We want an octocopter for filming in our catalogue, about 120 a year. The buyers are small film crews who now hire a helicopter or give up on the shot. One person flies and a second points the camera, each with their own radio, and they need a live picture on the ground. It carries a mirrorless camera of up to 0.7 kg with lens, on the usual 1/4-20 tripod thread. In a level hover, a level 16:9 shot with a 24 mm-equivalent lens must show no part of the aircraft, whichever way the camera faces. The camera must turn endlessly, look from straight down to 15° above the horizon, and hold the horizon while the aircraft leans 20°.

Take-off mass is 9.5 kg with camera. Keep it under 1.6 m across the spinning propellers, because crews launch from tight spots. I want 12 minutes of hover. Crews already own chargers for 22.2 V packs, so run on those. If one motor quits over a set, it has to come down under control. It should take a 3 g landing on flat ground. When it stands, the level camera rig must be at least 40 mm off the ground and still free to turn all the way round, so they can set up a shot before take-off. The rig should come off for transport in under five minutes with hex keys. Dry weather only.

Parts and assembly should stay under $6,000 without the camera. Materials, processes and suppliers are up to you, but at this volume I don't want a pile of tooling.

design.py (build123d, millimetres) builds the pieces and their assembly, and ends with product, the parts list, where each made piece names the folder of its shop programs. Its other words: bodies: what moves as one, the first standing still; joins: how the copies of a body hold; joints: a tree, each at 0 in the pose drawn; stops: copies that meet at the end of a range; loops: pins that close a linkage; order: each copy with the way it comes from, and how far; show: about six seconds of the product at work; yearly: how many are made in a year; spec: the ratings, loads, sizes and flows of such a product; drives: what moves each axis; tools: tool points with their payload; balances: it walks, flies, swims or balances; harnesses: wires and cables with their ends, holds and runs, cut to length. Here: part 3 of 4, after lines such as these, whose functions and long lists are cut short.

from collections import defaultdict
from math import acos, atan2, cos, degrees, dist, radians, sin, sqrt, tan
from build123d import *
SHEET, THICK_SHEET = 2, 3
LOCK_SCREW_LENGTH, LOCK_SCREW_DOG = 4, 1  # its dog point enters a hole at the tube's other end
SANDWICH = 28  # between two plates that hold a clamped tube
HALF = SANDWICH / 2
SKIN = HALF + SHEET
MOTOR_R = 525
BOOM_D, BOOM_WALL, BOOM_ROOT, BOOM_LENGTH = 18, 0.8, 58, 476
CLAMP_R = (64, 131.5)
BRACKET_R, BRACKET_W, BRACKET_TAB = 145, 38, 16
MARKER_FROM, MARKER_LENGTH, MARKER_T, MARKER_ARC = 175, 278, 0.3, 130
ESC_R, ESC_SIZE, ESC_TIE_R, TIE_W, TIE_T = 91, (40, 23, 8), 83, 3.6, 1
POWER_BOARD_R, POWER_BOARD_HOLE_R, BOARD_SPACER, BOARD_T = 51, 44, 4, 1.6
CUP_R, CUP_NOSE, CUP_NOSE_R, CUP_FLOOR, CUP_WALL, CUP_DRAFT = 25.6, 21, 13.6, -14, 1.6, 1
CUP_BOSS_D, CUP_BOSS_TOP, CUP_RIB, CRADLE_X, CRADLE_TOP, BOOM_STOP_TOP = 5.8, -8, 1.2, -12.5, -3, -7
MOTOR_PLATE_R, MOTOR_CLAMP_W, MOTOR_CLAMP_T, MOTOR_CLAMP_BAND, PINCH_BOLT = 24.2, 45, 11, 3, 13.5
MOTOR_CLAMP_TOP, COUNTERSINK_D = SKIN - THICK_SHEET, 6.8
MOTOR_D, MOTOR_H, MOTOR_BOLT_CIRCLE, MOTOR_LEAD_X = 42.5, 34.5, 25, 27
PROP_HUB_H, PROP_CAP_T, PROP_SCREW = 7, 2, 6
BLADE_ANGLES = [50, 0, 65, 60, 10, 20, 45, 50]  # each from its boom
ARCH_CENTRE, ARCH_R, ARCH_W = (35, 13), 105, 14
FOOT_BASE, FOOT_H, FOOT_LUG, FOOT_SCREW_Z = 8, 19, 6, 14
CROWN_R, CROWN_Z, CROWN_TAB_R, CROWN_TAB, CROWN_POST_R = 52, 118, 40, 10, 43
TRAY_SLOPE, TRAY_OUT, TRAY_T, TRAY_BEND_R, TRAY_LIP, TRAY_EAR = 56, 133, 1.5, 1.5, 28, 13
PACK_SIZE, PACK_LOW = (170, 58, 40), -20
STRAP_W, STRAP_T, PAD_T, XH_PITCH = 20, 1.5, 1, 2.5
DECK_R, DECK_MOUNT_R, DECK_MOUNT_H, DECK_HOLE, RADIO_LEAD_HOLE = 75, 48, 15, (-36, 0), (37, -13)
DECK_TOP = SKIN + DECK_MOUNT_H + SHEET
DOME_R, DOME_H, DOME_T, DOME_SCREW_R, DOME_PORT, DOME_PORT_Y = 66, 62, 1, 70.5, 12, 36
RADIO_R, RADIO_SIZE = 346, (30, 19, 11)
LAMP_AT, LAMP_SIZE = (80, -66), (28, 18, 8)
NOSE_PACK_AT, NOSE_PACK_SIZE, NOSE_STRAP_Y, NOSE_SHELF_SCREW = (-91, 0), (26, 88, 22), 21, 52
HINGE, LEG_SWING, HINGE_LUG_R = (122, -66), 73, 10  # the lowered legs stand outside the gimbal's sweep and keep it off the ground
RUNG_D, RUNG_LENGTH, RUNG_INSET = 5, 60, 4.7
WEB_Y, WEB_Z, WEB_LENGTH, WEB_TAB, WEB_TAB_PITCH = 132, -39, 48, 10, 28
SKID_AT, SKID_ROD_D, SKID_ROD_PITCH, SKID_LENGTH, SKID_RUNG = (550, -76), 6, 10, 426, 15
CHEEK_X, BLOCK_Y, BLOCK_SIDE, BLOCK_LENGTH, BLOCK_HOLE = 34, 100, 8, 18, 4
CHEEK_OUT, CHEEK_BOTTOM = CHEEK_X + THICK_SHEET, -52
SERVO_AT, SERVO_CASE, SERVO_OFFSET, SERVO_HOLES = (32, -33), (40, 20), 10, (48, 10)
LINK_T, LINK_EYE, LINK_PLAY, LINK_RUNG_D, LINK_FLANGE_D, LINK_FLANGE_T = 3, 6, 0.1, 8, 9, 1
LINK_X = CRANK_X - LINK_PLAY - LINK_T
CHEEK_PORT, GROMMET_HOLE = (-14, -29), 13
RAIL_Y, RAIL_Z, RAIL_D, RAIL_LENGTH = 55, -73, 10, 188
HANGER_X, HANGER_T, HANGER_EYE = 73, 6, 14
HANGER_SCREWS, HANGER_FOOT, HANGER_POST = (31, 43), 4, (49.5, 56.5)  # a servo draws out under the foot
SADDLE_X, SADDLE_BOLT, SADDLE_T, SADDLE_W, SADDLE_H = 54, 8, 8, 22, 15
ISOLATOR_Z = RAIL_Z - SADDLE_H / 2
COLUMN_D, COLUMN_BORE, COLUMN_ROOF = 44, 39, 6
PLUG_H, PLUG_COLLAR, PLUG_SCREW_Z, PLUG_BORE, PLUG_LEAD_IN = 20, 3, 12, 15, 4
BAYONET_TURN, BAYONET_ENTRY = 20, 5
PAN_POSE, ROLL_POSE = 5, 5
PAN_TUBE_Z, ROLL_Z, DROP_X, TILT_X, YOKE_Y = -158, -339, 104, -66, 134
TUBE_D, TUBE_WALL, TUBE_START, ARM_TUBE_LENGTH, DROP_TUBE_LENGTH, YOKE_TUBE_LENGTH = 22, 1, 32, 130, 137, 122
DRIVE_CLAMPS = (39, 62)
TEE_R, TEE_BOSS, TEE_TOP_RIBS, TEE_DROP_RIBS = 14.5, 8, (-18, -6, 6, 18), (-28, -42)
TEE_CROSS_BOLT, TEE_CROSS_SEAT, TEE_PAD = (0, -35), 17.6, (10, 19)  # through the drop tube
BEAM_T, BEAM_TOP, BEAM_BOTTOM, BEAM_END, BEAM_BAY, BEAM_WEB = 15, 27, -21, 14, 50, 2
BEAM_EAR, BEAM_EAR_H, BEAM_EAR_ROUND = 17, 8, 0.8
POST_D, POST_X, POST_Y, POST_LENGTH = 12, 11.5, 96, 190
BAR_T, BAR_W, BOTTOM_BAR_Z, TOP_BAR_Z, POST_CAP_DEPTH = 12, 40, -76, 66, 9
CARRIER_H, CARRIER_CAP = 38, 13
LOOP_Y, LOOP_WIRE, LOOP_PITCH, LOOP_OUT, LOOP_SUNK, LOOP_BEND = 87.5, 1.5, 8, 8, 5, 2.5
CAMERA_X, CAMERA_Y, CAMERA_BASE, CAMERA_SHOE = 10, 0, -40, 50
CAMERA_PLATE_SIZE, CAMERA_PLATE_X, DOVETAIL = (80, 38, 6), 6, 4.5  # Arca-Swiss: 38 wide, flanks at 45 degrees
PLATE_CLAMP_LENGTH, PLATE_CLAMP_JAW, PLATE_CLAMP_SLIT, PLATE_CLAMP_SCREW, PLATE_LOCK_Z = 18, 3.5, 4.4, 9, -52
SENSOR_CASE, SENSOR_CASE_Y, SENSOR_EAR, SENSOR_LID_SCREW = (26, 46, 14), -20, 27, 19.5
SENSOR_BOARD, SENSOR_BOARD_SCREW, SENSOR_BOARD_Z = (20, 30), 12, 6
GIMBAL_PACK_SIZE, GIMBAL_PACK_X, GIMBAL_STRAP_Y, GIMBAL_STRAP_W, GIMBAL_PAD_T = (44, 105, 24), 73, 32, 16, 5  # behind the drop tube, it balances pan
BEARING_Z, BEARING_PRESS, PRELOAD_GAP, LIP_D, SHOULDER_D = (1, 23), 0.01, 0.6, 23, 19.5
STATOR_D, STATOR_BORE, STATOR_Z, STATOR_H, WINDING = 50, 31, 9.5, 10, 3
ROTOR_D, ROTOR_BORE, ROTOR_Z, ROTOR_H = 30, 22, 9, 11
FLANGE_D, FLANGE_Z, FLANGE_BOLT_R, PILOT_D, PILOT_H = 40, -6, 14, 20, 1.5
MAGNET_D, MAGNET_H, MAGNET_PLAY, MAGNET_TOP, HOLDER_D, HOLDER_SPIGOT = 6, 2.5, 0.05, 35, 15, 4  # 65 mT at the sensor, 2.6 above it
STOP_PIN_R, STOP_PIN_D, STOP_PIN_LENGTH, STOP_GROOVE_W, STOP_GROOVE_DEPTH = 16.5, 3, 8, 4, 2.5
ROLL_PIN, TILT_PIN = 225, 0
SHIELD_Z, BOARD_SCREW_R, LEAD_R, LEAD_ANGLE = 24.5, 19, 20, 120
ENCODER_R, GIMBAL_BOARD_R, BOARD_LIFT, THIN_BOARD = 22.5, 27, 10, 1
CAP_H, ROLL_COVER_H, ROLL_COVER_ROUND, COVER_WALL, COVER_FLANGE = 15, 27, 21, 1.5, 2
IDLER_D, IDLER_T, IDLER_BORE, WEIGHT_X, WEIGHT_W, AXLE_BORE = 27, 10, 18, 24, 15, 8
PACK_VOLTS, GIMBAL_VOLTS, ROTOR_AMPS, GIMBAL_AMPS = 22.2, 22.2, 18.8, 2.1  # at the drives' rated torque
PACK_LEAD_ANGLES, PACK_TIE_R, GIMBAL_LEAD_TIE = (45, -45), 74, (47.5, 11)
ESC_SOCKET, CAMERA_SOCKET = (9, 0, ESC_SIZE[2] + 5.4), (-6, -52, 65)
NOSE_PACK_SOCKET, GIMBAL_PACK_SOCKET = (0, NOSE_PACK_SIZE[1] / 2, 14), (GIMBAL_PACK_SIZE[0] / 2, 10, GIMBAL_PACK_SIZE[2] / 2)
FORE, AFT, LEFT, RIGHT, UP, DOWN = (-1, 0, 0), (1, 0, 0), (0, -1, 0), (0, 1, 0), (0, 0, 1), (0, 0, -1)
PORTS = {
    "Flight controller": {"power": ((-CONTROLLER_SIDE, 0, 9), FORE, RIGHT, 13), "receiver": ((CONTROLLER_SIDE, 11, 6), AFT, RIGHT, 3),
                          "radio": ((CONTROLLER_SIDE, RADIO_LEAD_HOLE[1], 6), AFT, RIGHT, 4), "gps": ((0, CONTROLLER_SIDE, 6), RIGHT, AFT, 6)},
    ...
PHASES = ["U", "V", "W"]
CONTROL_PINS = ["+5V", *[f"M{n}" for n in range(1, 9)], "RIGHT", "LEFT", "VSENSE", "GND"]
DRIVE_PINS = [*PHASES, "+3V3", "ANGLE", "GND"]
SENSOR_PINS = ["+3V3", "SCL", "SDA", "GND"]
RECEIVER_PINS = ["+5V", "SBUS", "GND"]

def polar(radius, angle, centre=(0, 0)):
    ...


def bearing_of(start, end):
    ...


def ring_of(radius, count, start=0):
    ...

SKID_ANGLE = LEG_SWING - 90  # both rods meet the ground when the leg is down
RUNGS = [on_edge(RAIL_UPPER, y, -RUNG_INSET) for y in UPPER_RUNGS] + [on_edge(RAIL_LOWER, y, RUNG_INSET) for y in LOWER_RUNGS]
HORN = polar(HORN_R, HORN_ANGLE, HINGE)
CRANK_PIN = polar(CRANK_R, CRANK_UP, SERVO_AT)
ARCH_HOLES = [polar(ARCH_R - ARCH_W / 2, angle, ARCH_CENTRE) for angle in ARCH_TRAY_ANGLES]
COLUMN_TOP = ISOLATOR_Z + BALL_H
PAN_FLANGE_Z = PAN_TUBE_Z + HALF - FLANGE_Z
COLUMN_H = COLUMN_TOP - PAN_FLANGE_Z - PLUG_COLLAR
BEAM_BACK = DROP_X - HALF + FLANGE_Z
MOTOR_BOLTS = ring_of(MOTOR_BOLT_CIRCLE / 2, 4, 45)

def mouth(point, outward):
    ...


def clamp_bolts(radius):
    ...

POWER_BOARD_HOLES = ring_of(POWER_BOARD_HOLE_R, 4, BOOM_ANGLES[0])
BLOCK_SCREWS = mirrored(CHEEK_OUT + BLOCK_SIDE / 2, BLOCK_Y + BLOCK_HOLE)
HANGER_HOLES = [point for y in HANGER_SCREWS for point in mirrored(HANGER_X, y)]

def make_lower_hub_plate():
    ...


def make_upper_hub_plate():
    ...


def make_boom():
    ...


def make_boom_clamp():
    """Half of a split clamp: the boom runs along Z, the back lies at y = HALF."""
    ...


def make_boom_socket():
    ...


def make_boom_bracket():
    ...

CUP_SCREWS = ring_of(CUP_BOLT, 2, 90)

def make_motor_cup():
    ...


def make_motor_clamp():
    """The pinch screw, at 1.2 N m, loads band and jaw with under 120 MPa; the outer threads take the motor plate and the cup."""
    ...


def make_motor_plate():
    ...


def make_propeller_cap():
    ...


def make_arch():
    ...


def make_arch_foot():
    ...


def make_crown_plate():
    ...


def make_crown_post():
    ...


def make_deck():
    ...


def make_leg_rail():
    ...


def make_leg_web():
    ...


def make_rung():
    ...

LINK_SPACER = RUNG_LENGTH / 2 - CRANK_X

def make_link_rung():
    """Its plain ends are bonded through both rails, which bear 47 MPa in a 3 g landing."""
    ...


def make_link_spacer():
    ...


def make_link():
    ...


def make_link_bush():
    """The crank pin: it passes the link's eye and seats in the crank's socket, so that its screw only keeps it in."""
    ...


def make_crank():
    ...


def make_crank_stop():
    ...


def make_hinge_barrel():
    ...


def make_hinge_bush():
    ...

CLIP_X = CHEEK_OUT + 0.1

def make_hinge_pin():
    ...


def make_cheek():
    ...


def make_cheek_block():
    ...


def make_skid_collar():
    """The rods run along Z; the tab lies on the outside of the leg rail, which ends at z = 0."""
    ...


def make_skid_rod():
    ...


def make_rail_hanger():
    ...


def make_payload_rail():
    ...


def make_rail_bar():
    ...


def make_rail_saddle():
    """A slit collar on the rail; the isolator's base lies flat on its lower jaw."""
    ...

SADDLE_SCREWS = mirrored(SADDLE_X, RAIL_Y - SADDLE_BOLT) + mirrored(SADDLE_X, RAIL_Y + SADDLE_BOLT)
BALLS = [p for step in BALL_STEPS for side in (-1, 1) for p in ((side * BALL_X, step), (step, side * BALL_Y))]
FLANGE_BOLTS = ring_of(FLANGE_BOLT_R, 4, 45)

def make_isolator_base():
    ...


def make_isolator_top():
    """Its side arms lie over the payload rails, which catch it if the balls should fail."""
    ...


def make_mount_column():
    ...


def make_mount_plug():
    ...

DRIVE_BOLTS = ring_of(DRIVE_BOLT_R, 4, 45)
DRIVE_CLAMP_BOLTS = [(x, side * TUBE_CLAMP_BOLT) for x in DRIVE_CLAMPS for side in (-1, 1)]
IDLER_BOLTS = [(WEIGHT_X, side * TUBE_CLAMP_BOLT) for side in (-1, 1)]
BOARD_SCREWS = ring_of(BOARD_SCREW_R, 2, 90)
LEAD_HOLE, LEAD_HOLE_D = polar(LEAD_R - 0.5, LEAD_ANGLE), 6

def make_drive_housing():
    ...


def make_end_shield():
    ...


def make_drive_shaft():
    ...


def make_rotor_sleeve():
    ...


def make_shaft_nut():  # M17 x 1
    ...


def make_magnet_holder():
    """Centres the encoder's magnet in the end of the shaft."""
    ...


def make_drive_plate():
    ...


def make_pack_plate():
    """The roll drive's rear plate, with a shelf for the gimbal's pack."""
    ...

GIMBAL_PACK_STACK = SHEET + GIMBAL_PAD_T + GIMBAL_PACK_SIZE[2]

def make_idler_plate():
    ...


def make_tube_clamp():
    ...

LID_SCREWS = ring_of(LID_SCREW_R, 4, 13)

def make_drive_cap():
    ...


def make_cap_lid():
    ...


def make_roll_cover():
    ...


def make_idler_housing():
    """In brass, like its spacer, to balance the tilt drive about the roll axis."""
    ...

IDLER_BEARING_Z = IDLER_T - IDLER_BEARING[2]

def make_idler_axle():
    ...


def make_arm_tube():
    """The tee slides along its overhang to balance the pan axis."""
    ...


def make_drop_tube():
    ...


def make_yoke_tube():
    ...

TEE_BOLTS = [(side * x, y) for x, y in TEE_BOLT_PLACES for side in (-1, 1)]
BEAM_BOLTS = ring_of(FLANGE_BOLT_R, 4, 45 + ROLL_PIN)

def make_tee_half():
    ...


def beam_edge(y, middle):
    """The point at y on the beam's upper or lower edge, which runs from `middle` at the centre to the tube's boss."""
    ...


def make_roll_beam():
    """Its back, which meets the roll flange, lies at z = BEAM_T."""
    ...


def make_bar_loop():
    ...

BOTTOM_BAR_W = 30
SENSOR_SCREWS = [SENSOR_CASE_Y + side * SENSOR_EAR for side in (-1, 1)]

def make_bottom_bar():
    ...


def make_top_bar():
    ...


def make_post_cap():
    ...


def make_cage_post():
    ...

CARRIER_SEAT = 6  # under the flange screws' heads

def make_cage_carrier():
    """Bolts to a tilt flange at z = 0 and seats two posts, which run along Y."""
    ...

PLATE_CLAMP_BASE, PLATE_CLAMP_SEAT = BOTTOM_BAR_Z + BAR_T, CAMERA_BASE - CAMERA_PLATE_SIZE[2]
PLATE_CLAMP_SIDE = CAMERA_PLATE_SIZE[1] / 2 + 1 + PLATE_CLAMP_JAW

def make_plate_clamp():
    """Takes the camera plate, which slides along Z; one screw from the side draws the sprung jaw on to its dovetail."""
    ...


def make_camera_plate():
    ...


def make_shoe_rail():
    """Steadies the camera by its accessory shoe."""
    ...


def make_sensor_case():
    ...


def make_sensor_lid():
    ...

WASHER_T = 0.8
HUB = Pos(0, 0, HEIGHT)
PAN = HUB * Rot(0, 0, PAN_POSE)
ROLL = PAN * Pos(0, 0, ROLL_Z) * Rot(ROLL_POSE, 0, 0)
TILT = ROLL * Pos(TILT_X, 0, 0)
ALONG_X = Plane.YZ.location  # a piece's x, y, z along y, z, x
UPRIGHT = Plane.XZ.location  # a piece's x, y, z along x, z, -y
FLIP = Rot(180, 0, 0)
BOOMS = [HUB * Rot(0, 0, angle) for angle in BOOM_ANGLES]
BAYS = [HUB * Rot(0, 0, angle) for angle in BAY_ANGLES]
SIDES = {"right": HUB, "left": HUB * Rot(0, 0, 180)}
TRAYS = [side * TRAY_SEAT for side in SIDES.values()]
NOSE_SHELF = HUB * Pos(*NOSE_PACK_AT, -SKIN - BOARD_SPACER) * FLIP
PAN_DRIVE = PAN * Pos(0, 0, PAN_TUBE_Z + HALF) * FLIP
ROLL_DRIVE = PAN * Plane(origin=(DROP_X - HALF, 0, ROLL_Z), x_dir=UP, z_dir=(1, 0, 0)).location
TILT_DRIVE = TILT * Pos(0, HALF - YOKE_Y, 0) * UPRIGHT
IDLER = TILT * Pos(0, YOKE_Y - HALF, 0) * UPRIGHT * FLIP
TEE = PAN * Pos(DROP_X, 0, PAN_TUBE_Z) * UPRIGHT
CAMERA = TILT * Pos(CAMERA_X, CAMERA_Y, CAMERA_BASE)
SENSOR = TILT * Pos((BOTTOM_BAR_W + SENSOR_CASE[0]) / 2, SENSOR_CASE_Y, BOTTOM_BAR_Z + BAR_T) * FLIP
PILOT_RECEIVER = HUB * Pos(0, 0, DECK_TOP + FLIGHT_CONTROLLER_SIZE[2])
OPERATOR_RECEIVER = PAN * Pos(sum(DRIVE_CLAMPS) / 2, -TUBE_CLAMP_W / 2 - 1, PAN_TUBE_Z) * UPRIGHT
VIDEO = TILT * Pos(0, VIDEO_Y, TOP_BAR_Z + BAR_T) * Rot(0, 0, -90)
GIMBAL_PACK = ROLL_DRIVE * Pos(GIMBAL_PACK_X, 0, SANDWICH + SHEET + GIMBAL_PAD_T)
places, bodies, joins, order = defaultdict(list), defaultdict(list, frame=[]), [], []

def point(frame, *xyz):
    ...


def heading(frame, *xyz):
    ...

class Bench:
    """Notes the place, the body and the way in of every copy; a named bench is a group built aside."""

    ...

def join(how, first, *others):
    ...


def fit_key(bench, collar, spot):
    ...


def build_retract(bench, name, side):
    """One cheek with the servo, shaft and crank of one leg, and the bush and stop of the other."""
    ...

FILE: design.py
def build_leg(bench, name, side):
    leg, across, inside = Bench(f"{name} leg", f"{name} leg"), side * ALONG_X, RUNG_LENGTH / 2
    outside = inside + SHEET
    rail = leg.put("Leg rail", across * Pos(0, 0, -outside))
    leg.put("Rung", *[across * Pos(*p, -inside) for p in RUNGS])
    rung = leg.put("Link rung", across * Pos(*HORN, inside) * FLIP, way=DOWN)
    leg.put("Link", across * Pos(*CRANK_PIN, LINK_X) * Rot(0, 0, bearing_of(CRANK_PIN, HORN)), body=f"{name} link")
    leg.put("Link spacer", across * Pos(*HORN, inside - LINK_SPACER))
    leg.screw("Button screw M3x8", across, RUNGS, -outside, flip=True)
    leg.put("Leg web", side * Pos(0, WEB_Y, WEB_Z - SHEET / 2), way=(1, 0, 0))
    barrel = leg.put("Hinge barrel", across * Pos(*HINGE, -inside))
    join("glue", rung, rail, leg.put("Leg rail", across * Pos(0, 0, inside)))
    join("press", barrel, *leg.put("Hinge bush", across * Pos(*HINGE, -outside), across * Pos(*HINGE, outside) * FLIP, way=DOWN))
    leg.screw("Button screw M3x8", across, RUNGS, outside)
    skid = across * Pos(*SKID_AT) * Rot(0, 0, SKID_ANGLE)
    leg.put("Rung", skid * Pos(-SKID_RUNG, 0, -inside), way=(1, 0, 0))
    collars = leg.put("Skid collar", *[skid * turn * Pos(0, 0, outside) for turn in (Pos(), FLIP)])
    leg.put("Button screw M3x12", *[skid * turn * Pos(-SKID_RUNG, 0, outside + 4) for turn in (Pos(), FLIP)])
    rods = leg.put("Skid rod", *[skid * Pos(0, y, -SKID_LENGTH / 2) for y in (-SKID_ROD_PITCH / 2, SKID_ROD_PITCH / 2)], travel=SKID_LENGTH / 2 + 50)
    caps = leg.put("Skid cap", *[skid * turn * Pos(0, 0, -SKID_LENGTH / 2) for turn in (Pos(), FLIP)], way=DOWN)
    for rod in rods:
        join("glue", rod, *collars)
        join("press", rod, *caps)
    bench.fit(leg, HUB, DOWN)
    bench.put("Hinge pin", across * Pos(*HINGE), travel=80)
    bench.put("E-clip", *[across * Pos(*HINGE) * Rot(0, 0, 90) * turn * Pos(0, 0, CLIP_X) for turn in (Pos(), FLIP)], way=(-1, 0, 0), travel=10)
    crank_pin = across * Pos(*CRANK_PIN, LINK_X - LINK_PLAY)
    bench.put("Link bush", crank_pin, way=DOWN, travel=12, body=f"{name} crank")
    bench.put("Button screw M3x14", crank_pin * Pos(0, 0, -LINK_FLANGE_T) * FLIP, travel=16, body=f"{name} crank")


def build_boom(bench, number, boom):
    """The pod slides on to its boom; a lock screw clocks and keeps it, and a pinch screw, seated on metal, closes the clamp."""
    rotor, pod = f"rotor {number}", boom * Pos(MOTOR_R, 0, 0)
    motor = Bench(f"motor {number}")
    clamp = motor.put("Motor clamp", pod * ALONG_X)
    motor.screw("Cap screw M3x16", pod, [(0, PINCH_BOLT)], CUP_BOSS_TOP, flip=True)
    motor.put("Motor plate", pod * Pos(0, 0, MOTOR_CLAMP_TOP))
    motor.screw("Countersunk screw", pod, CUP_SCREWS, SKIN)
    motor.put("Motor stator", pod * Pos(0, 0, SKIN), also=[motor.place("Motor bell", pod * Pos(0, 0, SKIN) * Rot(0, 0, BLADE_ANGLES[number - 1]), rotor)])
    motor.screw("Button screw M3x8", pod, MOTOR_BOLTS, MOTOR_CLAMP_TOP, flip=True)
    motor.put("Motor cup", pod, way=DOWN, travel=35)
    motor.screw("Cap screw M3x12", pod, CUP_SCREWS, CUP_FLOOR, flip=True)
    arm = Bench(f"boom {number}")
    pipe = arm.put("Boom", boom * Pos(BOOM_ROOT, 0, 0) * ALONG_X)
    arm.fit(motor, pod, AFT, 50)
    arm.put("Lock screw", pod * FLIP * Pos(0, 0, BOOM_D / 2 + LOCK_SCREW_LENGTH - LOCK_SCREW_DOG))
    join("clamp", pipe, clamp)
    if number in (4, 5):
        join("glue", pipe, arm.put("Nose marker", boom * Pos(MARKER_FROM, 0, 0), way=DOWN))
    bench.fit(arm, boom, (1, 0, 0), 100)
    return pipe


def build_hub(bench):
    plate = bench.put("Lower hub plate", HUB * Pos(0, 0, -SKIN))
    join("press", plate, *bench.screw("Press nut M3", HUB, POWER_BOARD_HOLES, -SKIN, flip=True))
    join("press", plate, *bench.screw("Press nut M3", HUB * Pos(*NOSE_PACK_AT), ring_of(NOSE_SHELF_SCREW, 2, 90), -HALF))
    join("press", plate, *bench.screw("Press nut M3", HUB, HANGER_HOLES + BLOCK_SCREWS, -HALF))
    roots, rims = [[boom * Pos(r, 0, 0) * ALONG_X for boom in BOOMS] for r in CLAMP_R]
    collars = bench.put("Boom socket", *roots, way=(0, 1, 0))
    bench.screw("Button screw M3x8", HUB, clamp_bolts(CLAMP_R[0]), -SKIN, flip=True)
    for collar, root in zip(collars, roots):
        fit_key(bench, collar, root)
    for hanger in [side * Pos(x, 0, 0) * ALONG_X for side in SIDES.values() for x in (-HANGER_X, HANGER_X)]:
        bench.put("Rail hanger", hanger, way=(0, -1, 0))
    bench.screw("Button screw M3x8", HUB, HANGER_HOLES, -SKIN - HANGER_FOOT, flip=True)
    bench.screw("Board spacer", HUB, POWER_BOARD_HOLES, -HALF)
    bench.put("Power board", HUB * Pos(0, 0, BOARD_SPACER - HALF))
    bench.screw("Button screw M3x10", HUB, POWER_BOARD_HOLES, BOARD_SPACER + BOARD_T - HALF)
    for bay in BAYS:
        controller = bench.put("Speed controller", bay * Pos(ESC_R, 0, -HALF))
        tie = bench.place("Controller tie", bay * Pos(ESC_TIE_R, 0, (ESC_SIZE[2] + SHEET) / 2 - SKIN) * ALONG_X)
        bench.steps.append({"put": [tie], "in_place": "tied"})
        join("glue", plate, controller)  # double-sided tape
        join("tie", tie, controller)
    bench.put("Boom clamp", *[spot * Rot(0, 0, 180) for spot in rims], way=(0, -1, 0))
    bench.put("Boom bracket", *[boom * Pos(BRACKET_R - SHEET / 2, 0, 0) * ALONG_X for boom in BOOMS], way=(0, 1, 0))
    pipes = [build_boom(bench, k + 1, boom) for k, boom in enumerate(BOOMS)]
    for pipe, collar in zip(pipes, collars):
        join("clamp", pipe, collar)
    bench.put("Boom clamp", *rims, way=(0, 1, 0))
    lid = Bench("upper plate")
    lid.put("Upper hub plate", HUB * Pos(0, 0, HALF))
    lid.put("Window grommet", HUB * Pos(0, 0, HALF))
    lid.screw("Deck mount", HUB, ring_of(DECK_MOUNT_R, 4), SKIN)
    lid.screw("Button screw M3x6", HUB, ring_of(DECK_MOUNT_R, 4), HALF, flip=True)
    bench.fit(lid, HUB, UP)
    bench.put("Arch foot", *[boom * Pos(CLAMP_R[1], 0, SKIN) * ALONG_X for boom in BOOMS], way=(0, 1, 0))
    bench.screw("Cap screw M3x40", HUB, clamp_bolts(CLAMP_R[1]), -SKIN, flip=True)
    bench.screw("Cap screw M3x22", HUB, clamp_bolts(CLAMP_R[0]), SKIN)
    retracts = Bench("retracts")
    for name, side in SIDES.items():
        build_retract(retracts, name, side)
    bench.fit(retracts, HUB, DOWN, 75)
    bench.screw("Button screw M3x12", HUB, BLOCK_SCREWS, -SKIN - BLOCK_SIDE, flip=True)
    for name, side in SIDES.items():
        build_leg(bench, name, side)
    join("glue", plate, *bench.put("Lamp", *[HUB * Pos(x, LAMP_AT[1], -SKIN) * FLIP for x in (-LAMP_AT[0], LAMP_AT[0])], way=RIGHT))  # tape
    radio = bench.put("Telemetry radio", BOOMS[7] * Pos(RADIO_R, 0, -BOOM_D / 2) * FLIP)
    tie = bench.place("Radio tie", BOOMS[7] * Pos(RADIO_R + 4, 0, 0) * ALONG_X)
    bench.steps.append({"put": [tie], "in_place": "tied"})
    join("tie", tie, radio, pipes[7])


def build_top(bench):
    deck = Bench("deck")
    plate = deck.put("Deck", HUB * Pos(0, 0, DECK_TOP - SHEET))
    join("press", plate, *deck.screw("Press nut M3", HUB, ring_of(DOME_SCREW_R, 4), DECK_TOP - SHEET, flip=True))
    deck.put("Cable grommet", HUB * Pos(*RADIO_LEAD_HOLE, DECK_TOP - SHEET))
    bench.fit(deck, HUB, UP)
    bench.screw("Button screw M3x6", HUB, ring_of(DECK_MOUNT_R, 4), DECK_TOP)
    join("glue", bench.put("Flight controller", HUB * Pos(0, 0, DECK_TOP)), plate, bench.put("Receiver", PILOT_RECEIVER))  # foam tape
    bench.put("Dome", HUB * Pos(0, 0, DECK_TOP))
    bench.screw("Button screw M3x6", HUB, ring_of(DOME_SCREW_R, 4), DECK_TOP + DOME_T)
    guard, posts, under = Bench("guard"), ring_of(CROWN_POST_R, 4, 45), CROWN_Z - ARCH_W
    guard.put("Crown plate", HUB * Pos(0, 0, under - SHEET))
    guard.screw("Crown post", HUB, posts, under)
    guard.screw("Button screw M3x8", HUB, posts, under - SHEET, flip=True)
    guard.put("Arch", *[boom * UPRIGHT * Pos(0, 0, -SHEET / 2) for boom in BOOMS], way=(0, 1, 0))
    crown = guard.put("Crown plate", HUB * Pos(0, 0, CROWN_Z))
    guard.screw("Button screw M3x8", HUB, posts, CROWN_Z + SHEET)
    guard.put("Battery tray", *TRAYS)
    for k, ear_side in ((1, -1), (2, 1), (5, -1), (6, 1)):
        arch = BOOMS[k] * UPRIGHT
        guard.screw("Button screw M3x8", arch, ARCH_HOLES, -ear_side * SHEET / 2, flip=ear_side > 0)
        guard.put("Locknut M3", *[arch * Pos(*p) * (Pos() if ear_side > 0 else FLIP) * Pos(0, 0, SHEET / 2 + TRAY_T) for p in ARCH_HOLES], travel=5)
    bench.fit(guard, HUB, UP)
    bench.put("Button screw M3x8", *[boom * UPRIGHT * Pos(CLAMP_R[1], SKIN + FOOT_SCREW_Z, SHEET / 2) for boom in BOOMS], travel=12)
    join("glue", crown, bench.put("GPS puck", HUB * Pos(0, 0, CROWN_Z + SHEET)))  # foam tape


def build_isolator(bench):
    """The rails are pushed through hangers and saddles, and the base's screws then close the saddles."""
    grommets = [bench.put("Rail grommet", *[side * Pos(x, RAIL_Y, RAIL_Z) * ALONG_X for x in (-HANGER_X, HANGER_X)], travel=12) for side in SIDES.values()]
    isolator = Bench("isolator")
    isolator.put("Isolator base", HUB * Pos(0, 0, ISOLATOR_Z - THICK_SHEET))
    saddles = [isolator.put("Rail saddle", *[side * Pos(x, RAIL_Y, RAIL_Z) * ALONG_X for x in (-SADDLE_X, SADDLE_X)], way=(0, 1, 0)) for side in SIDES.values()]
    isolator.screw("Cap screw M3x18", HUB, SADDLE_SCREWS, ISOLATOR_Z - THICK_SHEET, flip=True)
    isolator.screw("Damper ball", HUB, BALLS, ISOLATOR_Z)
    isolator.put("Isolator top", HUB * Pos(0, 0, COLUMN_TOP))
    isolator.put("Mount column", HUB * Pos(0, 0, COLUMN_TOP - COLUMN_H), way=DOWN)
    isolator.screw("Button screw M3x10", HUB, FLANGE_BOLTS, COLUMN_TOP + THICK_SHEET)
    bench.fit(isolator, HUB, DOWN)
    for side, eyes, collars in zip(SIDES.values(), grommets, saddles):
        rail = bench.put("Payload rail", side * Pos(-RAIL_LENGTH / 2, RAIL_Y, RAIL_Z) * ALONG_X, travel=RAIL_LENGTH)
        join("press", rail, *eyes)
        join("clamp", rail, *collars)
    for side in SIDES.values():
        end = side * Pos(RAIL_LENGTH / 2, 0, RAIL_Z) * ALONG_X
        bench.put("Rail bar", end)
        bench.screw("Button screw M3x8", end, ring_of(RAIL_Y, 2), SHEET)


def clamp_tube(bench, frame, piece):
    """Slides a tube along a frame's x into two clamps, on a plate whose top is z = 0."""
    spots = [frame * Pos(x, 0, HALF) * ALONG_X for x in DRIVE_CLAMPS]
    clamps = bench.put("Tube clamp", *spots, way=(0, 1, 0))
    fit_key(bench, clamps[0], spots[0])
    pipe = bench.put(piece, frame * Pos(TUBE_START, 0, HALF) * ALONG_X, travel=40)
    join("clamp", pipe, *clamps)
    if frame is not ROLL_DRIVE:
        length = ARM_TUBE_LENGTH if frame is PAN_DRIVE else YOKE_TUBE_LENGTH
        join("press", pipe, bench.put("Tube plug", frame * Pos(TUBE_START + length, 0, HALF) * ALONG_X))
    return pipe


def bolt_sandwich(bench, frame, points):
    bench.screw("Cap screw M3x35", frame, points, SANDWICH + SHEET)
    bench.screw("Nut M3", frame, points, -SHEET, flip=True)

def build_drive(name, frame, fixed, moving, shaft_angle, tube_piece):
    """A direct drive on the end of its tube: `fixed` carries the housing and `moving` the shaft."""
    drive, shaft_frame = Bench(f"{name} drive", fixed), frame * Rot(0, 0, shaft_angle)
    housing = drive.put("Drive housing", frame)
    front, rear = [frame * Pos(0, 0, z) for z in BEARING_Z]
    inner = [drive.place("Bearing inner ring", spot, moving) for spot in (front, rear)]
    join("press", housing, drive.put("Bearing outer ring", front, also=inner[:1], travel=30))
    join("glue", housing, drive.put("Gimbal stator", frame * Pos(0, 0, STATOR_Z)))
    shaft = drive.put("Drive shaft", shaft_frame, way=DOWN, travel=40, body=moving)
    if name != "pan":
        join("press", shaft, drive.put("Stop pin", shaft_frame * Pos(STOP_PIN_R, 0, FLANGE_Z), way=DOWN, body=moving))
    sleeve = drive.put("Rotor sleeve", shaft_frame, travel=35, body=moving)
    join("press", shaft, sleeve)  # the nut clamps both inner rings against it
    join("glue", sleeve, drive.put("Gimbal rotor", shaft_frame * Pos(0, 0, ROTOR_Z), travel=30, body=moving))
    drive.put("Bearing outer ring", rear, also=inner[1:])
    drive.put("Wave washer", frame * Pos(0, 0, SANDWICH))  # the rear ring slides in the shield and is preloaded
    drive.put("End shield", frame)
    drive.put("Lead grommet", frame * Pos(*LEAD_HOLE, SHIELD_Z))
    drive.put("Shaft nut", shaft_frame, body=moving)
    holder = drive.put("Magnet holder", shaft_frame, body=moving)
    join("glue", holder, shaft, drive.put("Encoder magnet", shaft_frame * Pos(0, 0, MAGNET_TOP - MAGNET_H), body=moving))
    drive.put("Drive plate", frame * Pos(0, 0, -SHEET), way=DOWN)
    drive.screw("Button screw M2.5x8", frame, DRIVE_BOLTS, -SHEET, flip=True)
    pipe = clamp_tube(drive, frame, tube_piece)
    drive.put("Pack plate" if name == "roll" else "Drive plate", frame * Pos(0, 0, SANDWICH))
    bolt_sandwich(drive, frame, DRIVE_CLAMP_BOLTS)
    drive.screw("Long spacer", frame, BOARD_SCREWS, SANDWICH)
    drive.put("Gimbal board" if name == "roll" else "Encoder board", frame * Pos(0, 0, SANDWICH + BOARD_LIFT))
    drive.screw("Cap screw M2x16", frame, BOARD_SCREWS, SANDWICH + BOARD_LIFT + BOARD_T)
    return drive, pipe


def build_idler():
    idler = Bench("idler", "roll")
    seat = IDLER * Pos(0, 0, IDLER_BEARING_Z)
    housing, inner = idler.put("Idler housing", IDLER), idler.place("Idler inner ring", seat, "tilt")
    join("press", housing, idler.put("Idler outer ring", seat, also=[inner]))
    idler.put("Idler plate", IDLER * Pos(0, 0, -SHEET), way=DOWN)
    idler.put("Idler spacer", IDLER * Pos(0, 0, IDLER_T))
    pipe = clamp_tube(idler, IDLER, "Yoke tube")
    idler.put("Idler plate", IDLER * Pos(0, 0, SANDWICH))
    bolt_sandwich(idler, IDLER, IDLER_BOLTS + DRIVE_CLAMP_BOLTS)
    idler.put("Idler axle", IDLER, way=DOWN, body="tilt")
    idler.steps.append({"put": [idler.place("Circlip", IDLER * Pos(0, 0, IDLER_T), "tilt")], "in_place": "opened"})
    return idler, pipe


def fit_loops(bench, bar, z):
    join("glue", bar, *bench.put("Bar loop", *[TILT * Pos(BAR_W / 2, y, z + BAR_T / 2) * UPRIGHT for y in (-LOOP_Y, LOOP_Y)], way=AFT, travel=8))


def build_cage(gimbal):
    gimbal.body = "tilt"
    ends = [TILT * Rot(0, 0, turn) * Pos(0, POST_Y, 0) for turn in (180, 0)]
    posts = [gimbal.put("Cage post", *[end * Pos(x, 0, -POST_LENGTH / 2) for x in (-POST_X, POST_X)], way=(0, -1, 0)) for end in ends]

    def cap(spots, seats):
        for spot, pair, seat in zip(spots, posts, seats):
            jaw = gimbal.put("Post cap", spot, way=(0, 1, 0), travel=8)
            gimbal.put("Cap screw M3x16", spot * mouth((0, POST_CAP_DEPTH, 0), (0, 1, 0)), travel=18)
            for post in pair:
                join("clamp", post, jaw, *seat)

    cap([end * Pos(0, 0, -CARRIER_CAP) * Rot(0, 0, 180) for end in ends], [["Cage carrier-1"], ["Cage carrier-2"]])
    cap([end * Pos(0, 0, CARRIER_CAP) * Rot(0, 0, 180) for end in ends], [[], []])
    shelf, middle, screws = Bench("bottom bar", "tilt"), TILT * Pos(0, CAMERA_Y, 0), ring_of(PLATE_CLAMP_SCREW, 2, 90)
    bar = shelf.put("Bottom bar", TILT * Pos(0, 0, BOTTOM_BAR_Z))
    fit_loops(shelf, bar, BOTTOM_BAR_Z)
    clamp = shelf.put("Plate clamp", middle * ALONG_X, way=(0, 1, 0))
    shelf.put("Cap screw M4x14", middle * mouth((0, -PLATE_CLAMP_SIDE, PLATE_LOCK_Z), LEFT))
    shelf.screw("Washer M4", middle, screws, BOTTOM_BAR_Z, flip=True)
    shelf.screw("Cap screw M4x20", middle, screws, BOTTOM_BAR_Z - WASHER_T, flip=True)
    shelf.put("Sensor case", SENSOR, way=(1, 0, 0))
    shelf.put("Button screw M3x8", *[TILT * mouth((BOTTOM_BAR_W / 2 + 3, y, BOTTOM_BAR_Z + BAR_T / 2), (1, 0, 0)) for y in SENSOR_SCREWS])
    shelf.put("Sensor board", SENSOR * Pos(0, 0, SENSOR_BOARD_Z) * Rot(0, 0, 180), travel=12)
    shelf.screw("Tapping screw", SENSOR, ring_of(SENSOR_BOARD_SCREW, 2, 90), SENSOR_BOARD_Z + THIN_BOARD)
    gimbal.fit(shelf, TILT, DOWN, 60)
    cap([end * Pos(0, 0, BOTTOM_BAR_Z + BAR_T / 2) for end in ends], [[bar]] * 2)
    camera = Bench("camera", "tilt")
    camera.put("Camera", CAMERA, also=[camera.place("Lens", CAMERA * mouth((-21, 0, -CAMERA_BASE), (-1, 0, 0)))])
    join("clamp", camera.put("Camera plate", middle * Pos(0, 0, PLATE_CLAMP_SEAT), way=DOWN), clamp)
    camera.screw("Camera screw", CAMERA, [(0, 0)], -CAMERA_PLATE_SIZE[2], flip=True)
    gimbal.fit(camera, TILT, FORE, 70)
    gimbal.put("Shoe rail", middle * UPRIGHT, way=(0, 1, 0))
    bar = gimbal.put("Top bar", TILT * Pos(0, 0, TOP_BAR_Z), travel=32)
    fit_loops(gimbal, bar, TOP_BAR_Z)
    gimbal.screw("Washer M4", middle, [(0, 0)], TOP_BAR_Z + BAR_T)
    gimbal.screw("Cap screw M4x20", middle, [(0, 0)], TOP_BAR_Z + BAR_T + WASHER_T)
    join("glue", gimbal.put("Video transmitter", VIDEO, travel=12), bar)  # foam tape
    cap([end * Pos(0, 0, TOP_BAR_Z + BAR_T / 2) for end in ends], [[bar]] * 2)


def close_drive(gimbal, cover, frame, body):
    gimbal.put(cover, frame * Pos(0, 0, SANDWICH + SHEET), body=body)
    gimbal.screw("Button screw M2.5x12", frame, DRIVE_BOLTS, SANDWICH + SHEET + COVER_FLANGE, body=body)
    if cover == "Drive cap":
        gimbal.put("Cap lid", frame * Pos(0, 0, SANDWICH + SHEET + CAP_H), body=body)
        gimbal.screw("Tapping screw", frame, LID_SCREWS, SANDWICH + SHEET + CAP_H + COVER_WALL, body=body)


def build_gimbal(bench):
    gimbal, _ = build_drive("pan", PAN_DRIVE, "pan", "frame", PAN_POSE, "Arm tube")
    gimbal.name, plug = "gimbal", HUB * Pos(0, 0, PAN_FLANGE_Z)
    spigot = gimbal.put("Mount plug", plug, body="frame")
    join("press", spigot, gimbal.put("Bayonet pin", plug * mouth((0, COLUMN_D / 2 - STOP_PIN_LENGTH, PLUG_SCREW_Z), RIGHT), body="frame"))
    gimbal.put("Cap screw M3x25", *[plug * Pos(*p, PLUG_H) for p in FLANGE_BOLTS], travel=28, body="frame")
    roll, _ = build_drive("roll", ROLL_DRIVE, "pan", "roll", ROLL_PIN + ROLL_POSE, "Drop tube")
    beam_spot = ROLL * Pos(BEAM_BACK - BEAM_T, 0, 0) * ALONG_X
    beam = roll.put("Roll beam", beam_spot, way=DOWN, body="roll")
    roll.screw("Cap screw M3x20", beam_spot, BEAM_BOLTS, 0, flip=True, body="roll")
    gimbal.put("Tee half", TEE * Rot(0, 180, 0))
    gimbal.fit(roll, TEE, UP)
    gimbal.put("Tee half", TEE)
    gimbal.screw("Cap screw M3x22", TEE, TEE_BOLTS, TEE_BOSS)
    gimbal.screw("Locknut M3", TEE, TEE_BOLTS, -TEE_BOSS, flip=True)
    gimbal.screw("Cap screw M3x40", TEE, [TEE_CROSS_BOLT], TEE_CROSS_SEAT)
    gimbal.screw("Locknut M3", TEE, [TEE_CROSS_BOLT], -TEE_CROSS_SEAT, flip=True)
    for (side, pipe), frame in ((build_drive("tilt", TILT_DRIVE, "roll", "tilt", TILT_PIN, "Yoke tube"), TILT_DRIVE), (build_idler(), IDLER)):
        carrier = frame * Pos(0, 0, FLANGE_Z) * FLIP
        side.put("Cage carrier", carrier, body="tilt")
        if frame is IDLER:
            side.put("Carrier liner", carrier * Pos(0, 0, PILOT_H + 0.5), body="tilt")
        side.screw("Cap screw M3x10", carrier, FLANGE_BOLTS, CARRIER_SEAT, body="tilt")
        gimbal.fit(side, ROLL, (-1, 0, 0))
        join("clamp", pipe, beam)
    gimbal.screw("Lock screw", ROLL * Pos(BEAM_BACK - BEAM_T / 2, 0), ring_of(YOKE_Y, 2, 90), TUBE_D / 2 + LOCK_SCREW_LENGTH - LOCK_SCREW_DOG, body="roll")
    gimbal.screw("Cap screw M3x16", ROLL, [(BEAM_BACK - BEAM_T / 2, side * (YOKE_Y + BEAM_EAR)) for side in (-1, 1)], -BEAM_EAR_H, flip=True, body="roll")
    join("glue", gimbal.put("Receiver", OPERATOR_RECEIVER, body="pan"), "Drive plate-1", "Drive plate-2")  # foam tape on the plates' edges
    close_drive(gimbal, "Drive cap", PAN_DRIVE, "pan")
    build_cage(gimbal)
    close_drive(gimbal, "Roll cover", ROLL_DRIVE, "pan")
    close_drive(gimbal, "Drive cap", TILT_DRIVE, "roll")
    gimbal.put("Sensor lid", SENSOR * Pos(0, 0, SENSOR_CASE[2]))
    gimbal.screw("Tapping screw", SENSOR, ring_of(SENSOR_LID_SCREW, 2, 90), SENSOR_CASE[2] + SHEET)
    bench.fit(gimbal, HUB, DOWN, turn={"at": point(plug, 0, 0, 0), "axis": list(UP), "angle": -BAYONET_TURN})
    bench.put("Cap screw M4x8", *[plug * mouth((side * COLUMN_D / 2, 0, PLUG_SCREW_Z), (side, 0, 0)) for side in (-1, 1)])


def fit_packs_and_propellers(bench):
    """Packs and propellers go on last."""
    nose, screws = NOSE_SHELF, ring_of(NOSE_SHELF_SCREW, 2, 90)
    bench.screw("Board spacer", nose, screws, -BOARD_SPACER)
    shelf = bench.put("Pack shelf", nose, travel=12)
    bench.put("Button screw M3x10", *[nose * Pos(*p, SHEET) for p in screws], travel=12)
    pack = bench.put("Avionics pack", nose * Pos(0, 0, SHEET), travel=12)
    straps = [bench.place("Avionics pack strap", nose * Pos(0, y, (SHEET + NOSE_PACK_SIZE[2]) / 2) * UPRIGHT) for y in (-NOSE_STRAP_Y, NOSE_STRAP_Y)]
    for strap in straps:
        join("tie", strap, pack, shelf)
    pads = [GIMBAL_PACK * Pos(0, y, -GIMBAL_PAD_T) for y in (-GIMBAL_STRAP_Y, GIMBAL_STRAP_Y)]
    join("glue", "Pack plate-1", *bench.put("Shelf pad", *pads, body="pan"))
    pack = bench.put("Gimbal pack", GIMBAL_PACK, body="pan")
    for pad in pads:
        straps.append(bench.place("Gimbal pack strap", pad * Pos(0, 0, GIMBAL_PACK_STACK / 2 - SHEET) * Rot(0, 0, 180) * UPRIGHT, "pan"))
        join("tie", straps[-1], pack, "Pack plate-1")
    for n, tray in enumerate(TRAYS, 1):
        middle, bed = PACK_LOW + PAD_T + PACK_SIZE[1] / 2, TRAY_T + PAD_T
        join("glue", f"Battery tray-{n}", bench.put("Pack pad", tray * Pos(0, PACK_LOW, TRAY_T), travel=40))
        pack = bench.put("Flight pack", tray * Pos(0, middle, bed) * Rot(0, 0, 180 * (n - 1)), travel=40)
        straps.append(bench.place("Pack strap", tray * Pos(0, middle - bed / 2, (PACK_SIZE[2] + bed) / 2) * ALONG_X))
        join("tie", straps[-1], pack, f"Battery tray-{n}")
    bench.steps.append({"put": straps, "in_place": "tied"})
    for number, (boom, angle) in enumerate(zip(BOOMS, BLADE_ANGLES), 1):
        seat, rotor = boom * Pos(MOTOR_R, 0, SKIN + MOTOR_H) * Rot(0, 0, angle), f"rotor {number}"
        bench.put("Propeller CCW" if number % 2 else "Propeller CW", seat, body=rotor)
        bench.put("Propeller cap", seat * Pos(0, 0, PROP_HUB_H), body=rotor)
        bench.screw("Button screw M3x14", seat, ring_of(PROP_SCREW, 2, 90), PROP_HUB_H + PROP_CAP_T, body=rotor)


for stage in (build_hub, build_top, build_isolator, build_gimbal, fit_packs_and_propellers):
    stage(Bench())


# ---------------------------------------------------------------- wiring
# VBAT  22.2 V from two 6S packs in parallel, by sleeved 7 mm anti-spark bullets of 150 A, which also cut the drives: 59 A in the hover,
#       150 A at the rated torque, for which leads, plugs and board are sized, and 235 A for seconds. The power board feeds eight 40 A
#       speed controllers (Controller 1 to 8), and each its motor (Motor 1 to 8); these leads and their MR60 plugs bear the 29 A peak.
# +5V   5 A step-down on the power board: flight controller (Control), and from it Pilot receiver, Satellite and Telemetry. It is fed
#       through diodes from VBAT or from the small 6S pack (Avionics pack), which keeps the satellite fix while flight packs are changed;
#       a transistor on the board switches that pack off while VBAT is there.
# +6V   5 A step-down on the power board: two 2 A retract servos, pulsed by the flight controller, and two lamps.
# +12V  4 A step-down on the gimbal board, fed by the gimbal's own 6S pack (Gimbal pack) through a 4 A fuse; no wire crosses the pan joint or the
#       mount. Three drivers turn pan (Pan arm, Pan stator), roll (Roll stator) and tilt (Yoke, Tilt stator). Each has a 0.1 ohm shunt,
#       by which the controller holds its motor to 1 A, and reports faults. The video transmitter has a 0.5 A fuse of its own (Yoke).
# +3V3  and the gimbal's own 5 V, from regulators on the gimbal board: three encoders, the operator's receiver and the camera's sensor,
#       whose screened cable takes the far side of the yoke, away from the tilt motor's phases.

harnesses = []
COLOURS = {"GND": "black", "U": "blue", "V": "yellow", "W": "green", "SCL": "yellow", "SDA": "green", "TX": "blue"}


def led(frame, *points):
    return [point(frame, *p) for p in points]


def terminal(copy, by, frame, at, out, row=RIGHT, **more):
    return {"on": copy, "by": by, "at": point(frame, *at), "out": heading(frame, *out), "row": heading(frame, *row), **more}


def port(copy, name, frame, **more):
    at, out, row, pins = PORTS[copy.split("-")[0]][name]
    return terminal(copy, f"JST GH {pins}", frame, at, out, row, **more)


def on_board(copy, reference, **more):
    return {"board": copy, "ref": reference, **more}


def tied(copy, frame, at, along):
    return {"tie": copy, "at": point(frame, *at), "along": heading(frame, *along)}


def taped(copy, frame, at, along):
    return {"by": "tape", "on": copy, "at": point(frame, *at), "along": heading(frame, *along)}


def cores(nets, size, amps, first=1, to="b", colour=None):
    """One wire a net, from end a at pin `first` onward to the other end at pin 1 onward."""
    def usual(net):
        return COLOURS.get(net.split(">")[-1], "red" if net.startswith(("+", "VBAT", "PACK")) else "white")

    return [[net, f"a.{first + k}", f"{to}.{k + 1}", f"{size} silicone {colour or usual(net)}", amps] for k, net in enumerate(nets)]


def lead(name, after, a, b, route, wires, cover=None, **holds):
    """A harness with two ends."""
    run = ["a", *route, "b"]
    harnesses.append({"name": name, "after": after, "ends": {"a": a, "b": b}, "holds": holds, "wires": wires,
                      "runs": [{"via": run, "cover": cover} if cover else run]})


def wire_rotors():
    for n, (boom, bay) in enumerate(zip(BOOMS, BAYS), 1):
        pod, seat, controller = boom * Pos(MOTOR_R, 0, 0), bay * Pos(ESC_R, 0, -HALF), f"Speed controller-{n}"
        lead(f"Motor {n}", f"@motor {n}", terminal(f"Motor stator-{n}", "lead", pod, (MOTOR_LEAD_X, 0, SKIN + 0.5), DOWN, pitch=3.8),
             terminal(controller, "MR60", seat, ESC_SOCKET, FORE, after=f"@boom {n}", fitted_in_place=True),
             [596, *led(pod, (MOTOR_LEAD_X - 4, 0, 4), (8, 0, -1)), *led(boom, (300, 0, -3), (BOOM_ROOT + 4, 0, 1), (46, -1, 5), (40, -8, 7)),
              *led(bay, (47, 0, 7), (62, 0, 4))], cores(PHASES, "AWG14", ROTOR_AMPS))
        lead(f"Controller {n}", controller, on_board("Power board-1", f"J{20 + n}", out=heading(bay, 1, 0, 0.7)),
             terminal(controller, "lead", seat, (-ESC_SIZE[0] / 2, 0, 5), FORE,
                 pins={str(pin): point(seat, -ESC_SIZE[0] / 2, y, 5) for pin, y in enumerate((-2.4, 2.4, -5.6, 5.6), 1)}),
             [25], cores(["VBAT", "GND"], "AWG12", ROTOR_AMPS) + [[net, f"a.{pin}", f"b.{pin}", f"AWG26 silicone {colour}", 0.01]
                                                               for net, pin, colour in ((f"M{n}", 3, "white"), ("GND", 4, "black"))])


def wire_packs():
    for n, (tray, side, reference) in enumerate(zip(TRAYS, (-1, 1), ("J2", "J1")), 1):
        def half(towards, other):
            return {"by": "bullet", "amps": 150, "mm2": 14, "pitch": 11, "keyed": "pin on plus, socket on minus",
                    "at": point(HUB, 170, side * 120, 64), "out": heading(HUB, -0.36 * towards, 0, towards), "row": list(RIGHT), "mates": other}

        wires, bay = cores(["VBAT", "GND"], "AWG6", 4 * ROTOR_AMPS), BAYS[side]
        tail = (-side * PACK_SIZE[0] / 2, PACK_LOW + PACK_SIZE[1] / 2, PACK_SIZE[2] / 2 + 1)
        lead(f"Pack {n}", f"Flight pack-{n}", terminal(f"Flight pack-{n}", "lead", tray, tail, (-side, 0, 0), pitch=8), half(1, f"Pack inlet {n}.b"),
             [105, *led(HUB, (114, side * 121, 104), (138, side * 120, 114))], wires)
        lead(f"Pack inlet {n}", "@upper plate", on_board("Power board-1", reference), half(-1, f"Pack {n}.b"),
             [80, *led(bay, (25, 0, 16), (44, 0, 23.5)), "tie", 170, *led(HUB, (118, side * 96, 26), (160, side * 106, 22))], wires,
             tie=tied("Upper hub plate-1", bay, (PACK_TIE_R, 0, SKIN + 7.3), AFT))
    lead("Avionics pack", "@retracts", on_board("Power board-1", "J8"),
         terminal("Avionics pack-1", "JST XH 2", NOSE_SHELF * Pos(0, 0, SHEET), NOSE_PACK_SOCKET, RIGHT, AFT, after="Avionics pack-1"),
         [148, *led(HUB, (-20, -6, -30), (-CHEEK_X, *CHEEK_PORT), (-54, -30, -35), (-64, -62, -37), (-82, -68, -37))],
         cores(["PACK22", "GND"], "AWG24", 0.3))


def wire_belly():
    for n, ((name, side), reference) in enumerate(zip(SIDES.items(), ("J4", "J5")), 1):
        servo = side * ALONG_X * Pos(*SERVO_AT, -CHEEK_OUT)
        lead(f"Servo {name}", "@retracts", on_board("Power board-1", reference, keyed=f"tagged {name}"),
             terminal(f"Servo-{n}", "lead", servo, (-SERVO_OFFSET - SERVO_CASE[0] / 2, 0, -25), FORE, pitch=1.4),
             [80, *led(side, (-18, -11, -28), (-CHEEK_X, *CHEEK_PORT), (-55, -12, -33))], cores(["GND", "+6V", name.upper()], "AWG24", 0.8))
    front, rear = [terminal(f"Lamp-{n}", "lead", HUB, (side * (LAMP_AT[0] - LAMP_SIZE[0] / 2), LAMP_AT[1], -SKIN - 2), (-side, 0, 0), pitch=1.2)
                   for n, side in ((1, -1), (2, 1))]
    wires = cores(["+6V", "GND"], "AWG26", 0.2)
    lead("Front lamp", "Lamp-1", on_board("Power board-1", "J6", keyed="white housing"), front,
         [118, *led(HUB, (-14, -16, -28), (-CHEEK_X, *CHEEK_PORT), (-49, -28, -25), (-52, -56, -21))], wires, "twisted")
    lead("Rear lamp", "Lamp-2", on_board("Power board-1", "J7", keyed="white housing"), rear,
         [72, *led(HUB, (10, 15, -27), (CHEEK_X, -CHEEK_PORT[0], CHEEK_PORT[1]), (46, 11, -22)), "tape", 80, *led(HUB, (50, -36, -20), (55, -60, -19))], wires, "twisted",
         tape=taped("Lower hub plate-1", HUB, (49, 0, -SKIN - 1.2), LEFT))


def wire_avionics():
    def controller(name):
        return port("Flight controller-1", name, HUB * Pos(0, 0, DECK_TOP))

    boom, serial = BOOMS[7], ["+5V", "TX", "RX", "GND"]
    lead("Control", "Flight controller-1", on_board("Power board-1", "J3", after="@upper plate"), controller("power"),
         [55, *led(HUB, (-28, 0, 14), (-35, 0, 32))], cores(CONTROL_PINS, "AWG28", 0.6))
    lead("Pilot receiver", "Receiver-1", controller("receiver"), port("Receiver-1", "bus", PILOT_RECEIVER),
         [36, *led(PILOT_RECEIVER, (36, 6, -2))], cores(RECEIVER_PINS, "AWG28", 0.1))
    lead("Satellite", "Receiver-1", controller("gps"), port("GPS puck-1", "bus", HUB * Pos(0, 0, CROWN_Z + SHEET), after="GPS puck-1"),
         [135, *led(HUB, (0, 38, 52), (0, DOME_PORT_Y, 80), (0, 48, 96), (0, 60, 112), (0, 48, 125))],
         cores([*serial[:3], "SCL", "SDA", "GND"], "AWG28", 0.1), "braid")
    turns = [(r, *polar(BOOM_D / 2 + gap, angle)) for r, gap, angle in ((168, 3, -30), (186, 6, -110), (202, 3, -190), (216, 4, -270), (236, 2, -350),
                                                                       (262, 2, -420), (296, 7, -460))]
    lead("Telemetry", "Flight controller-1", controller("radio"), port("Telemetry radio-1", "bus", boom * Pos(RADIO_R, 0, -BOOM_D / 2) * FLIP),
         [70, *led(HUB, (*RADIO_LEAD_HOLE, DECK_TOP - 1)), *led(boom, (56, 0, SKIN + 4)), "tape", 306,
          *led(boom, (108, 18, SKIN + 3), (128, 30, 8), (147, 24, 0), *turns)], cores(serial, "AWG28", 0.2, colour="black"), "twisted",
         tape=taped("Upper hub plate-1", boom, (86, 0, SKIN + 1.3), AFT))


def wire_gimbal():
    for n, (name, frame, board, reference) in enumerate((("Pan", PAN_DRIVE, "Encoder board-1", "J2"), ("Roll", ROLL_DRIVE, "Gimbal board-1", "J3"),
                                                         ("Tilt", TILT_DRIVE, "Encoder board-2", "J2")), 1):
        lead(f"{name} stator", board, on_board(board, reference),
             terminal(f"Gimbal stator-{n}", "lead", frame, (*LEAD_HOLE, STATOR_Z + STATOR_H + WINDING), UP, AFT, pitch=1),
             [29, *led(frame, (-14, 11, 35.5), (*LEAD_HOLE, SANDWICH + 2))],
             cores([f"ROLL_{phase}>{phase}" for phase in PHASES] if name == "Roll" else PHASES, "AWG30", 0.5), "sleeve")

    def drive_cores(axis, first):
        return cores([net if net in ("+3V3", "GND") else f"{axis}_{net}>{net}" for net in DRIVE_PINS], "AWG28", 0.5, first, "drive", "black")

    def braided(*run):
        return {"via": list(run), "cover": "braid"}

    lead("Gimbal pack", "Receiver-2", on_board("Gimbal board-1", "J4", out=heading(ROLL_DRIVE, 1, 0, 0.5)),
         terminal("Gimbal pack-1", "XT30", GIMBAL_PACK, GIMBAL_PACK_SOCKET, AFT, after="Gimbal pack-1"),
         [36, *led(ROLL_DRIVE, (33, 3, 41), (44, 1, 35)), "tie", 200,
          *led(GIMBAL_PACK, (-27, 40, 2), (-10, 57, 5), (30, 52, 0), (62, 34, 0), (60, 14, 9))],
         cores(["PACK22", "GND"], "AWG20", GIMBAL_AMPS), "twisted", tie=tied("Pack plate-1", ROLL_DRIVE, (*GIMBAL_LEAD_TIE, SANDWICH + SHEET + 2.2), RIGHT))
    on_plate = (54, 0, SANDWICH + SHEET + 2.2)
    harnesses.append({
        "name": "Pan arm", "after": "Receiver-2",
        "ends": {"a": on_board("Gimbal board-1", "J1"), "drive": on_board("Encoder board-1", "J1"), "radio": port("Receiver-2", "bus", OPERATOR_RECEIVER)},
        "holds": {"tube": tied("Drop tube-1", PAN, (DROP_X, -TUBE_D / 2 - 2.5, -244), UP), "plate": tied("Drive plate-2", PAN_DRIVE, on_plate, FORE)},
        "runs": [braided("a", 100, *led(ROLL_DRIVE, (38, 2, 42), (43, 20, 37), (46, 26, 24), (68, 23, HALF)), "tube", 102,
                         *led(PAN, (DROP_X - 10, -20, -212), (76, -6, -184)), "plate"),
                 braided("tube", 105, *led(PAN, (96, -24, -205), (86, -24, -168)), "radio"), ["plate", 34, "drive"]],
        "wires": drive_cores("PAN", 1) + cores(RECEIVER_PINS, "AWG28", 0.1, 7, "radio")})
    beam_x, under_tube, behind_post = BEAM_BACK - BEAM_T / 2, -TUBE_D / 2 - 2.2, POST_X + POST_D / 2 + 1.2
    sensor_cores = [[net, str(7 + k), str(1 + k), COLOURS.get(net, "red"), 0.02] for k, net in enumerate(SENSOR_PINS)]
    harnesses.append({
        "name": "Yoke", "after": "Video transmitter-1",
        "ends": {"a": on_board("Gimbal board-1", "J2"), "drive": on_board("Encoder board-2", "J1"), "sensor": on_board("Sensor board-1", "J1"),
                 "video": port("Video transmitter-1", "power", VIDEO, keyed="red housing")},
        "holds": {"beam": tied("Roll beam-1", ROLL * Pos(0, 0, -2.2), (beam_x, *beam_edge(-34, BEAM_BOTTOM)), LEFT),
                  "tube": tied("Yoke tube-1", ROLL, (38, -YOKE_Y, under_tube), FORE), "plate": tied("Drive plate-5", TILT_DRIVE, on_plate, FORE),
                  "far beam": tied("Roll beam-1", ROLL * Pos(0, 0, -2.2), (beam_x, *beam_edge(84, BEAM_BOTTOM)), RIGHT),
                  "far tube": tied("Yoke tube-2", ROLL, (34, YOKE_Y, under_tube), FORE),
                  "post": tied("Cage post-4", TILT, (POST_X, POST_Y - POST_D / 2 - 2.2, -44), DOWN),
                  "top": tied("Cage post-4", TILT, (behind_post, POST_Y, 44), UP)},
        "runs": [braided("a", 112, *led(ROLL, (122, 6, -41), (100, 10, -35), (81, -4, -26)), "beam", 126,
                         *led(ROLL, (72, -112, -20), (57, -131, -17)), "tube", 58, *led(ROLL, (14, -146, -10)), "plate"), ["plate", 34, "drive"],
                 {"via": ["a", 165, *led(ROLL, (122, -2, -52), (98, 2, -52), (80, 36, -28)), "far beam", 88, *led(ROLL, (72, 118, -22), (56, 133, -19)),
                          "far tube", 232, *led(IDLER, (68, 26, HALF), (42, 31, 17), (14, 26, 24), (2, 10, 27), (0, 0, 10)),
                          *led(TILT, (0, POST_Y, 0), (3, 76, -12)), "post"], "cover": "sleeve"},
                 ["post", 124, *led(TILT, (24, 70, -64), (38, 26, -74)), "sensor"],
                 {"via": ["post", 125, *led(TILT, (19, 88, -56), (25, 92, -40), (24, 96, 10)), "top", 75, *led(TILT, (22, 92, 60), (20, 78, 78)), "video"],
                  "cover": "twisted"}],
        "wires": drive_cores("TILT", 1) + cores(["+12V_VIDEO", "GND"], "AWG28", 0.3, 11, "video", "black"),
        "cables": [{"kind": "4x0.05 screened robot cable", "d": 2.2, "from": "a", "to": "sensor", "cores": sensor_cores}]})
    harnesses.append({
        "name": "Video", "after": "Video transmitter-1",
        "ends": {"a": terminal("Camera-1", "jack", CAMERA, CAMERA_SOCKET, LEFT, AFT), "b": port("Video transmitter-1", "video", VIDEO, keyed="white housing")},
        "holds": {"bar": tied("Top bar-1", TILT, (7.4, -40, TOP_BAR_Z + BAR_T / 2), RIGHT)},
        "runs": [["a", 100, *led(TILT, (3, -88, 38), (9, -76, 58)), "bar", 100, *led(TILT, (20, -10, 74), (34, 16, 80)), "b"]],
        "cables": [{"kind": "coax 75 ohm", "d": 1.4, "from": "a", "to": "b", "cores": [["VIDEO", "1", "1", "white", 0.02], ["GND", "2", "2", "black", 0.02]]}]})


for stage in (wire_rotors, wire_packs, wire_belly, wire_avionics, wire_gimbal):
    stage()


def copies(piece, shape):
    return [spot * shape for spot in places[piece]]


if __name__ == "__main__":
    assembly = Compound(children=[
        *copies("Lower hub plate", make_lower_hub_plate()),  # Lower hub plate
        *copies("Upper hub plate", make_upper_hub_plate()),  # Upper hub plate
        *copies("Boom bracket", make_boom_bracket()),  # Boom bracket
        *copies("Motor plate", make_motor_plate()),  # Motor plate
        *copies("Arch", make_arch()),  # Arch
        *copies("Crown plate", make_crown_plate()),  # Crown plate
        *copies("Deck", make_deck()),  # Deck
        *copies("Cheek", make_cheek()),  # Cheek
        *copies("Leg web", make_leg_web()),  # Leg web
        *copies("Isolator base", make_isolator_base()),  # Isolator base
        *copies("Isolator top", make_isolator_top()),  # Isolator top
        *copies("Drive plate", make_drive_plate()),  # Drive plate
        *copies("Pack plate", make_pack_plate()),  # Pack plate
        *copies("Idler plate", make_idler_plate()),  # Idler plate
        *copies("Tee half", make_tee_half()),  # Tee half
        *copies("Sensor lid", make_sensor_lid()),  # Sensor lid
        *copies("Leg rail", make_leg_rail()),  # Leg rail
        *copies("Rail bar", make_rail_bar()),  # Rail bar
        *copies("Boom", make_boom()),  # Boom
        *copies("Skid rod", make_skid_rod()),  # Skid rod
        *copies("Arm tube", make_arm_tube()),  # Arm tube
        *copies("Drop tube", make_drop_tube()),  # Drop tube
        *copies("Yoke tube", make_yoke_tube()),  # Yoke tube
        *copies("Cage post", make_cage_post()),  # Cage post
        *copies("Boom clamp", make_boom_clamp()),  # Boom clamp
        *copies("Boom socket", make_boom_socket()),  # Boom socket
        *copies("Motor clamp", make_motor_clamp()),  # Motor clamp
        *copies("Propeller cap", make_propeller_cap()),  # Propeller cap
        *copies("Arch foot", make_arch_foot()),  # Arch foot
        *copies("Crown post", make_crown_post()),  # Crown post
        *copies("Cheek block", make_cheek_block()),  # Cheek block
        *copies("Hinge barrel", make_hinge_barrel()),  # Hinge barrel
        *copies("Rail hanger", make_rail_hanger()),  # Rail hanger
        *copies("Payload rail", make_payload_rail()),  # Payload rail
        *copies("Rail saddle", make_rail_saddle()),  # Rail saddle
        *copies("Mount column", make_mount_column()),  # Mount column
        *copies("Mount plug", make_mount_plug()),  # Mount plug
        *copies("Drive housing", make_drive_housing()),  # Drive housing
        *copies("End shield", make_end_shield()),  # End shield
        *copies("Tube clamp", make_tube_clamp()),  # Tube clamp
        *copies("Roll beam", make_roll_beam()),  # Roll beam
        *copies("Bottom bar", make_bottom_bar()),  # Bottom bar
        *copies("Top bar", make_top_bar()),  # Top bar
        *copies("Post cap", make_post_cap()),  # Post cap
        *copies("Cage carrier", make_cage_carrier()),  # Cage carrier
        *copies("Plate clamp", make_plate_clamp()),  # Plate clamp
        *copies("Bar loop", make_bar_loop()),  # Bar loop
        *copies("Camera plate", make_camera_plate()),  # Camera plate
        *copies("Shoe rail", make_shoe_rail()),  # Shoe rail
        *copies("Rung", make_rung()),  # Rung
        *copies("Crank", make_crank()),  # Crank
        *copies("Link", make_link()),  # Link
        *copies("Crank stop", make_crank_stop()),  # Crank stop
        *copies("Drive shaft", make_drive_shaft()),  # Drive shaft
        *copies("Rotor sleeve", make_rotor_sleeve()),  # Rotor sleeve
        *copies("Shaft nut", make_shaft_nut()),  # Shaft nut
        *copies("Magnet holder", make_magnet_holder()),  # Magnet holder
        *copies("Link rung", make_link_rung()),  # Link rung
        *copies("Hinge pin", make_hinge_pin()),  # Hinge pin
        *copies("Idler housing", make_idler_housing()),  # Idler housing
        *copies("Idler axle", make_idler_axle()),  # Idler axle
        *copies("Link bush", make_link_bush()),  # Link bush
        *copies("Hinge bush", make_hinge_bush()),  # Hinge bush
        *copies("Link spacer", make_link_spacer()),  # Link spacer
        *copies("Motor cup", make_motor_cup()),  # Motor cup
        *copies("Skid collar", make_skid_collar()),  # Skid collar
        *copies("Drive cap", make_drive_cap()),  # Drive cap
        *copies("Cap lid", make_cap_lid()),  # Cap lid
        *copies("Roll cover", make_roll_cover()),  # Roll cover
        *copies("Sensor case", make_sensor_case()),  # Sensor case
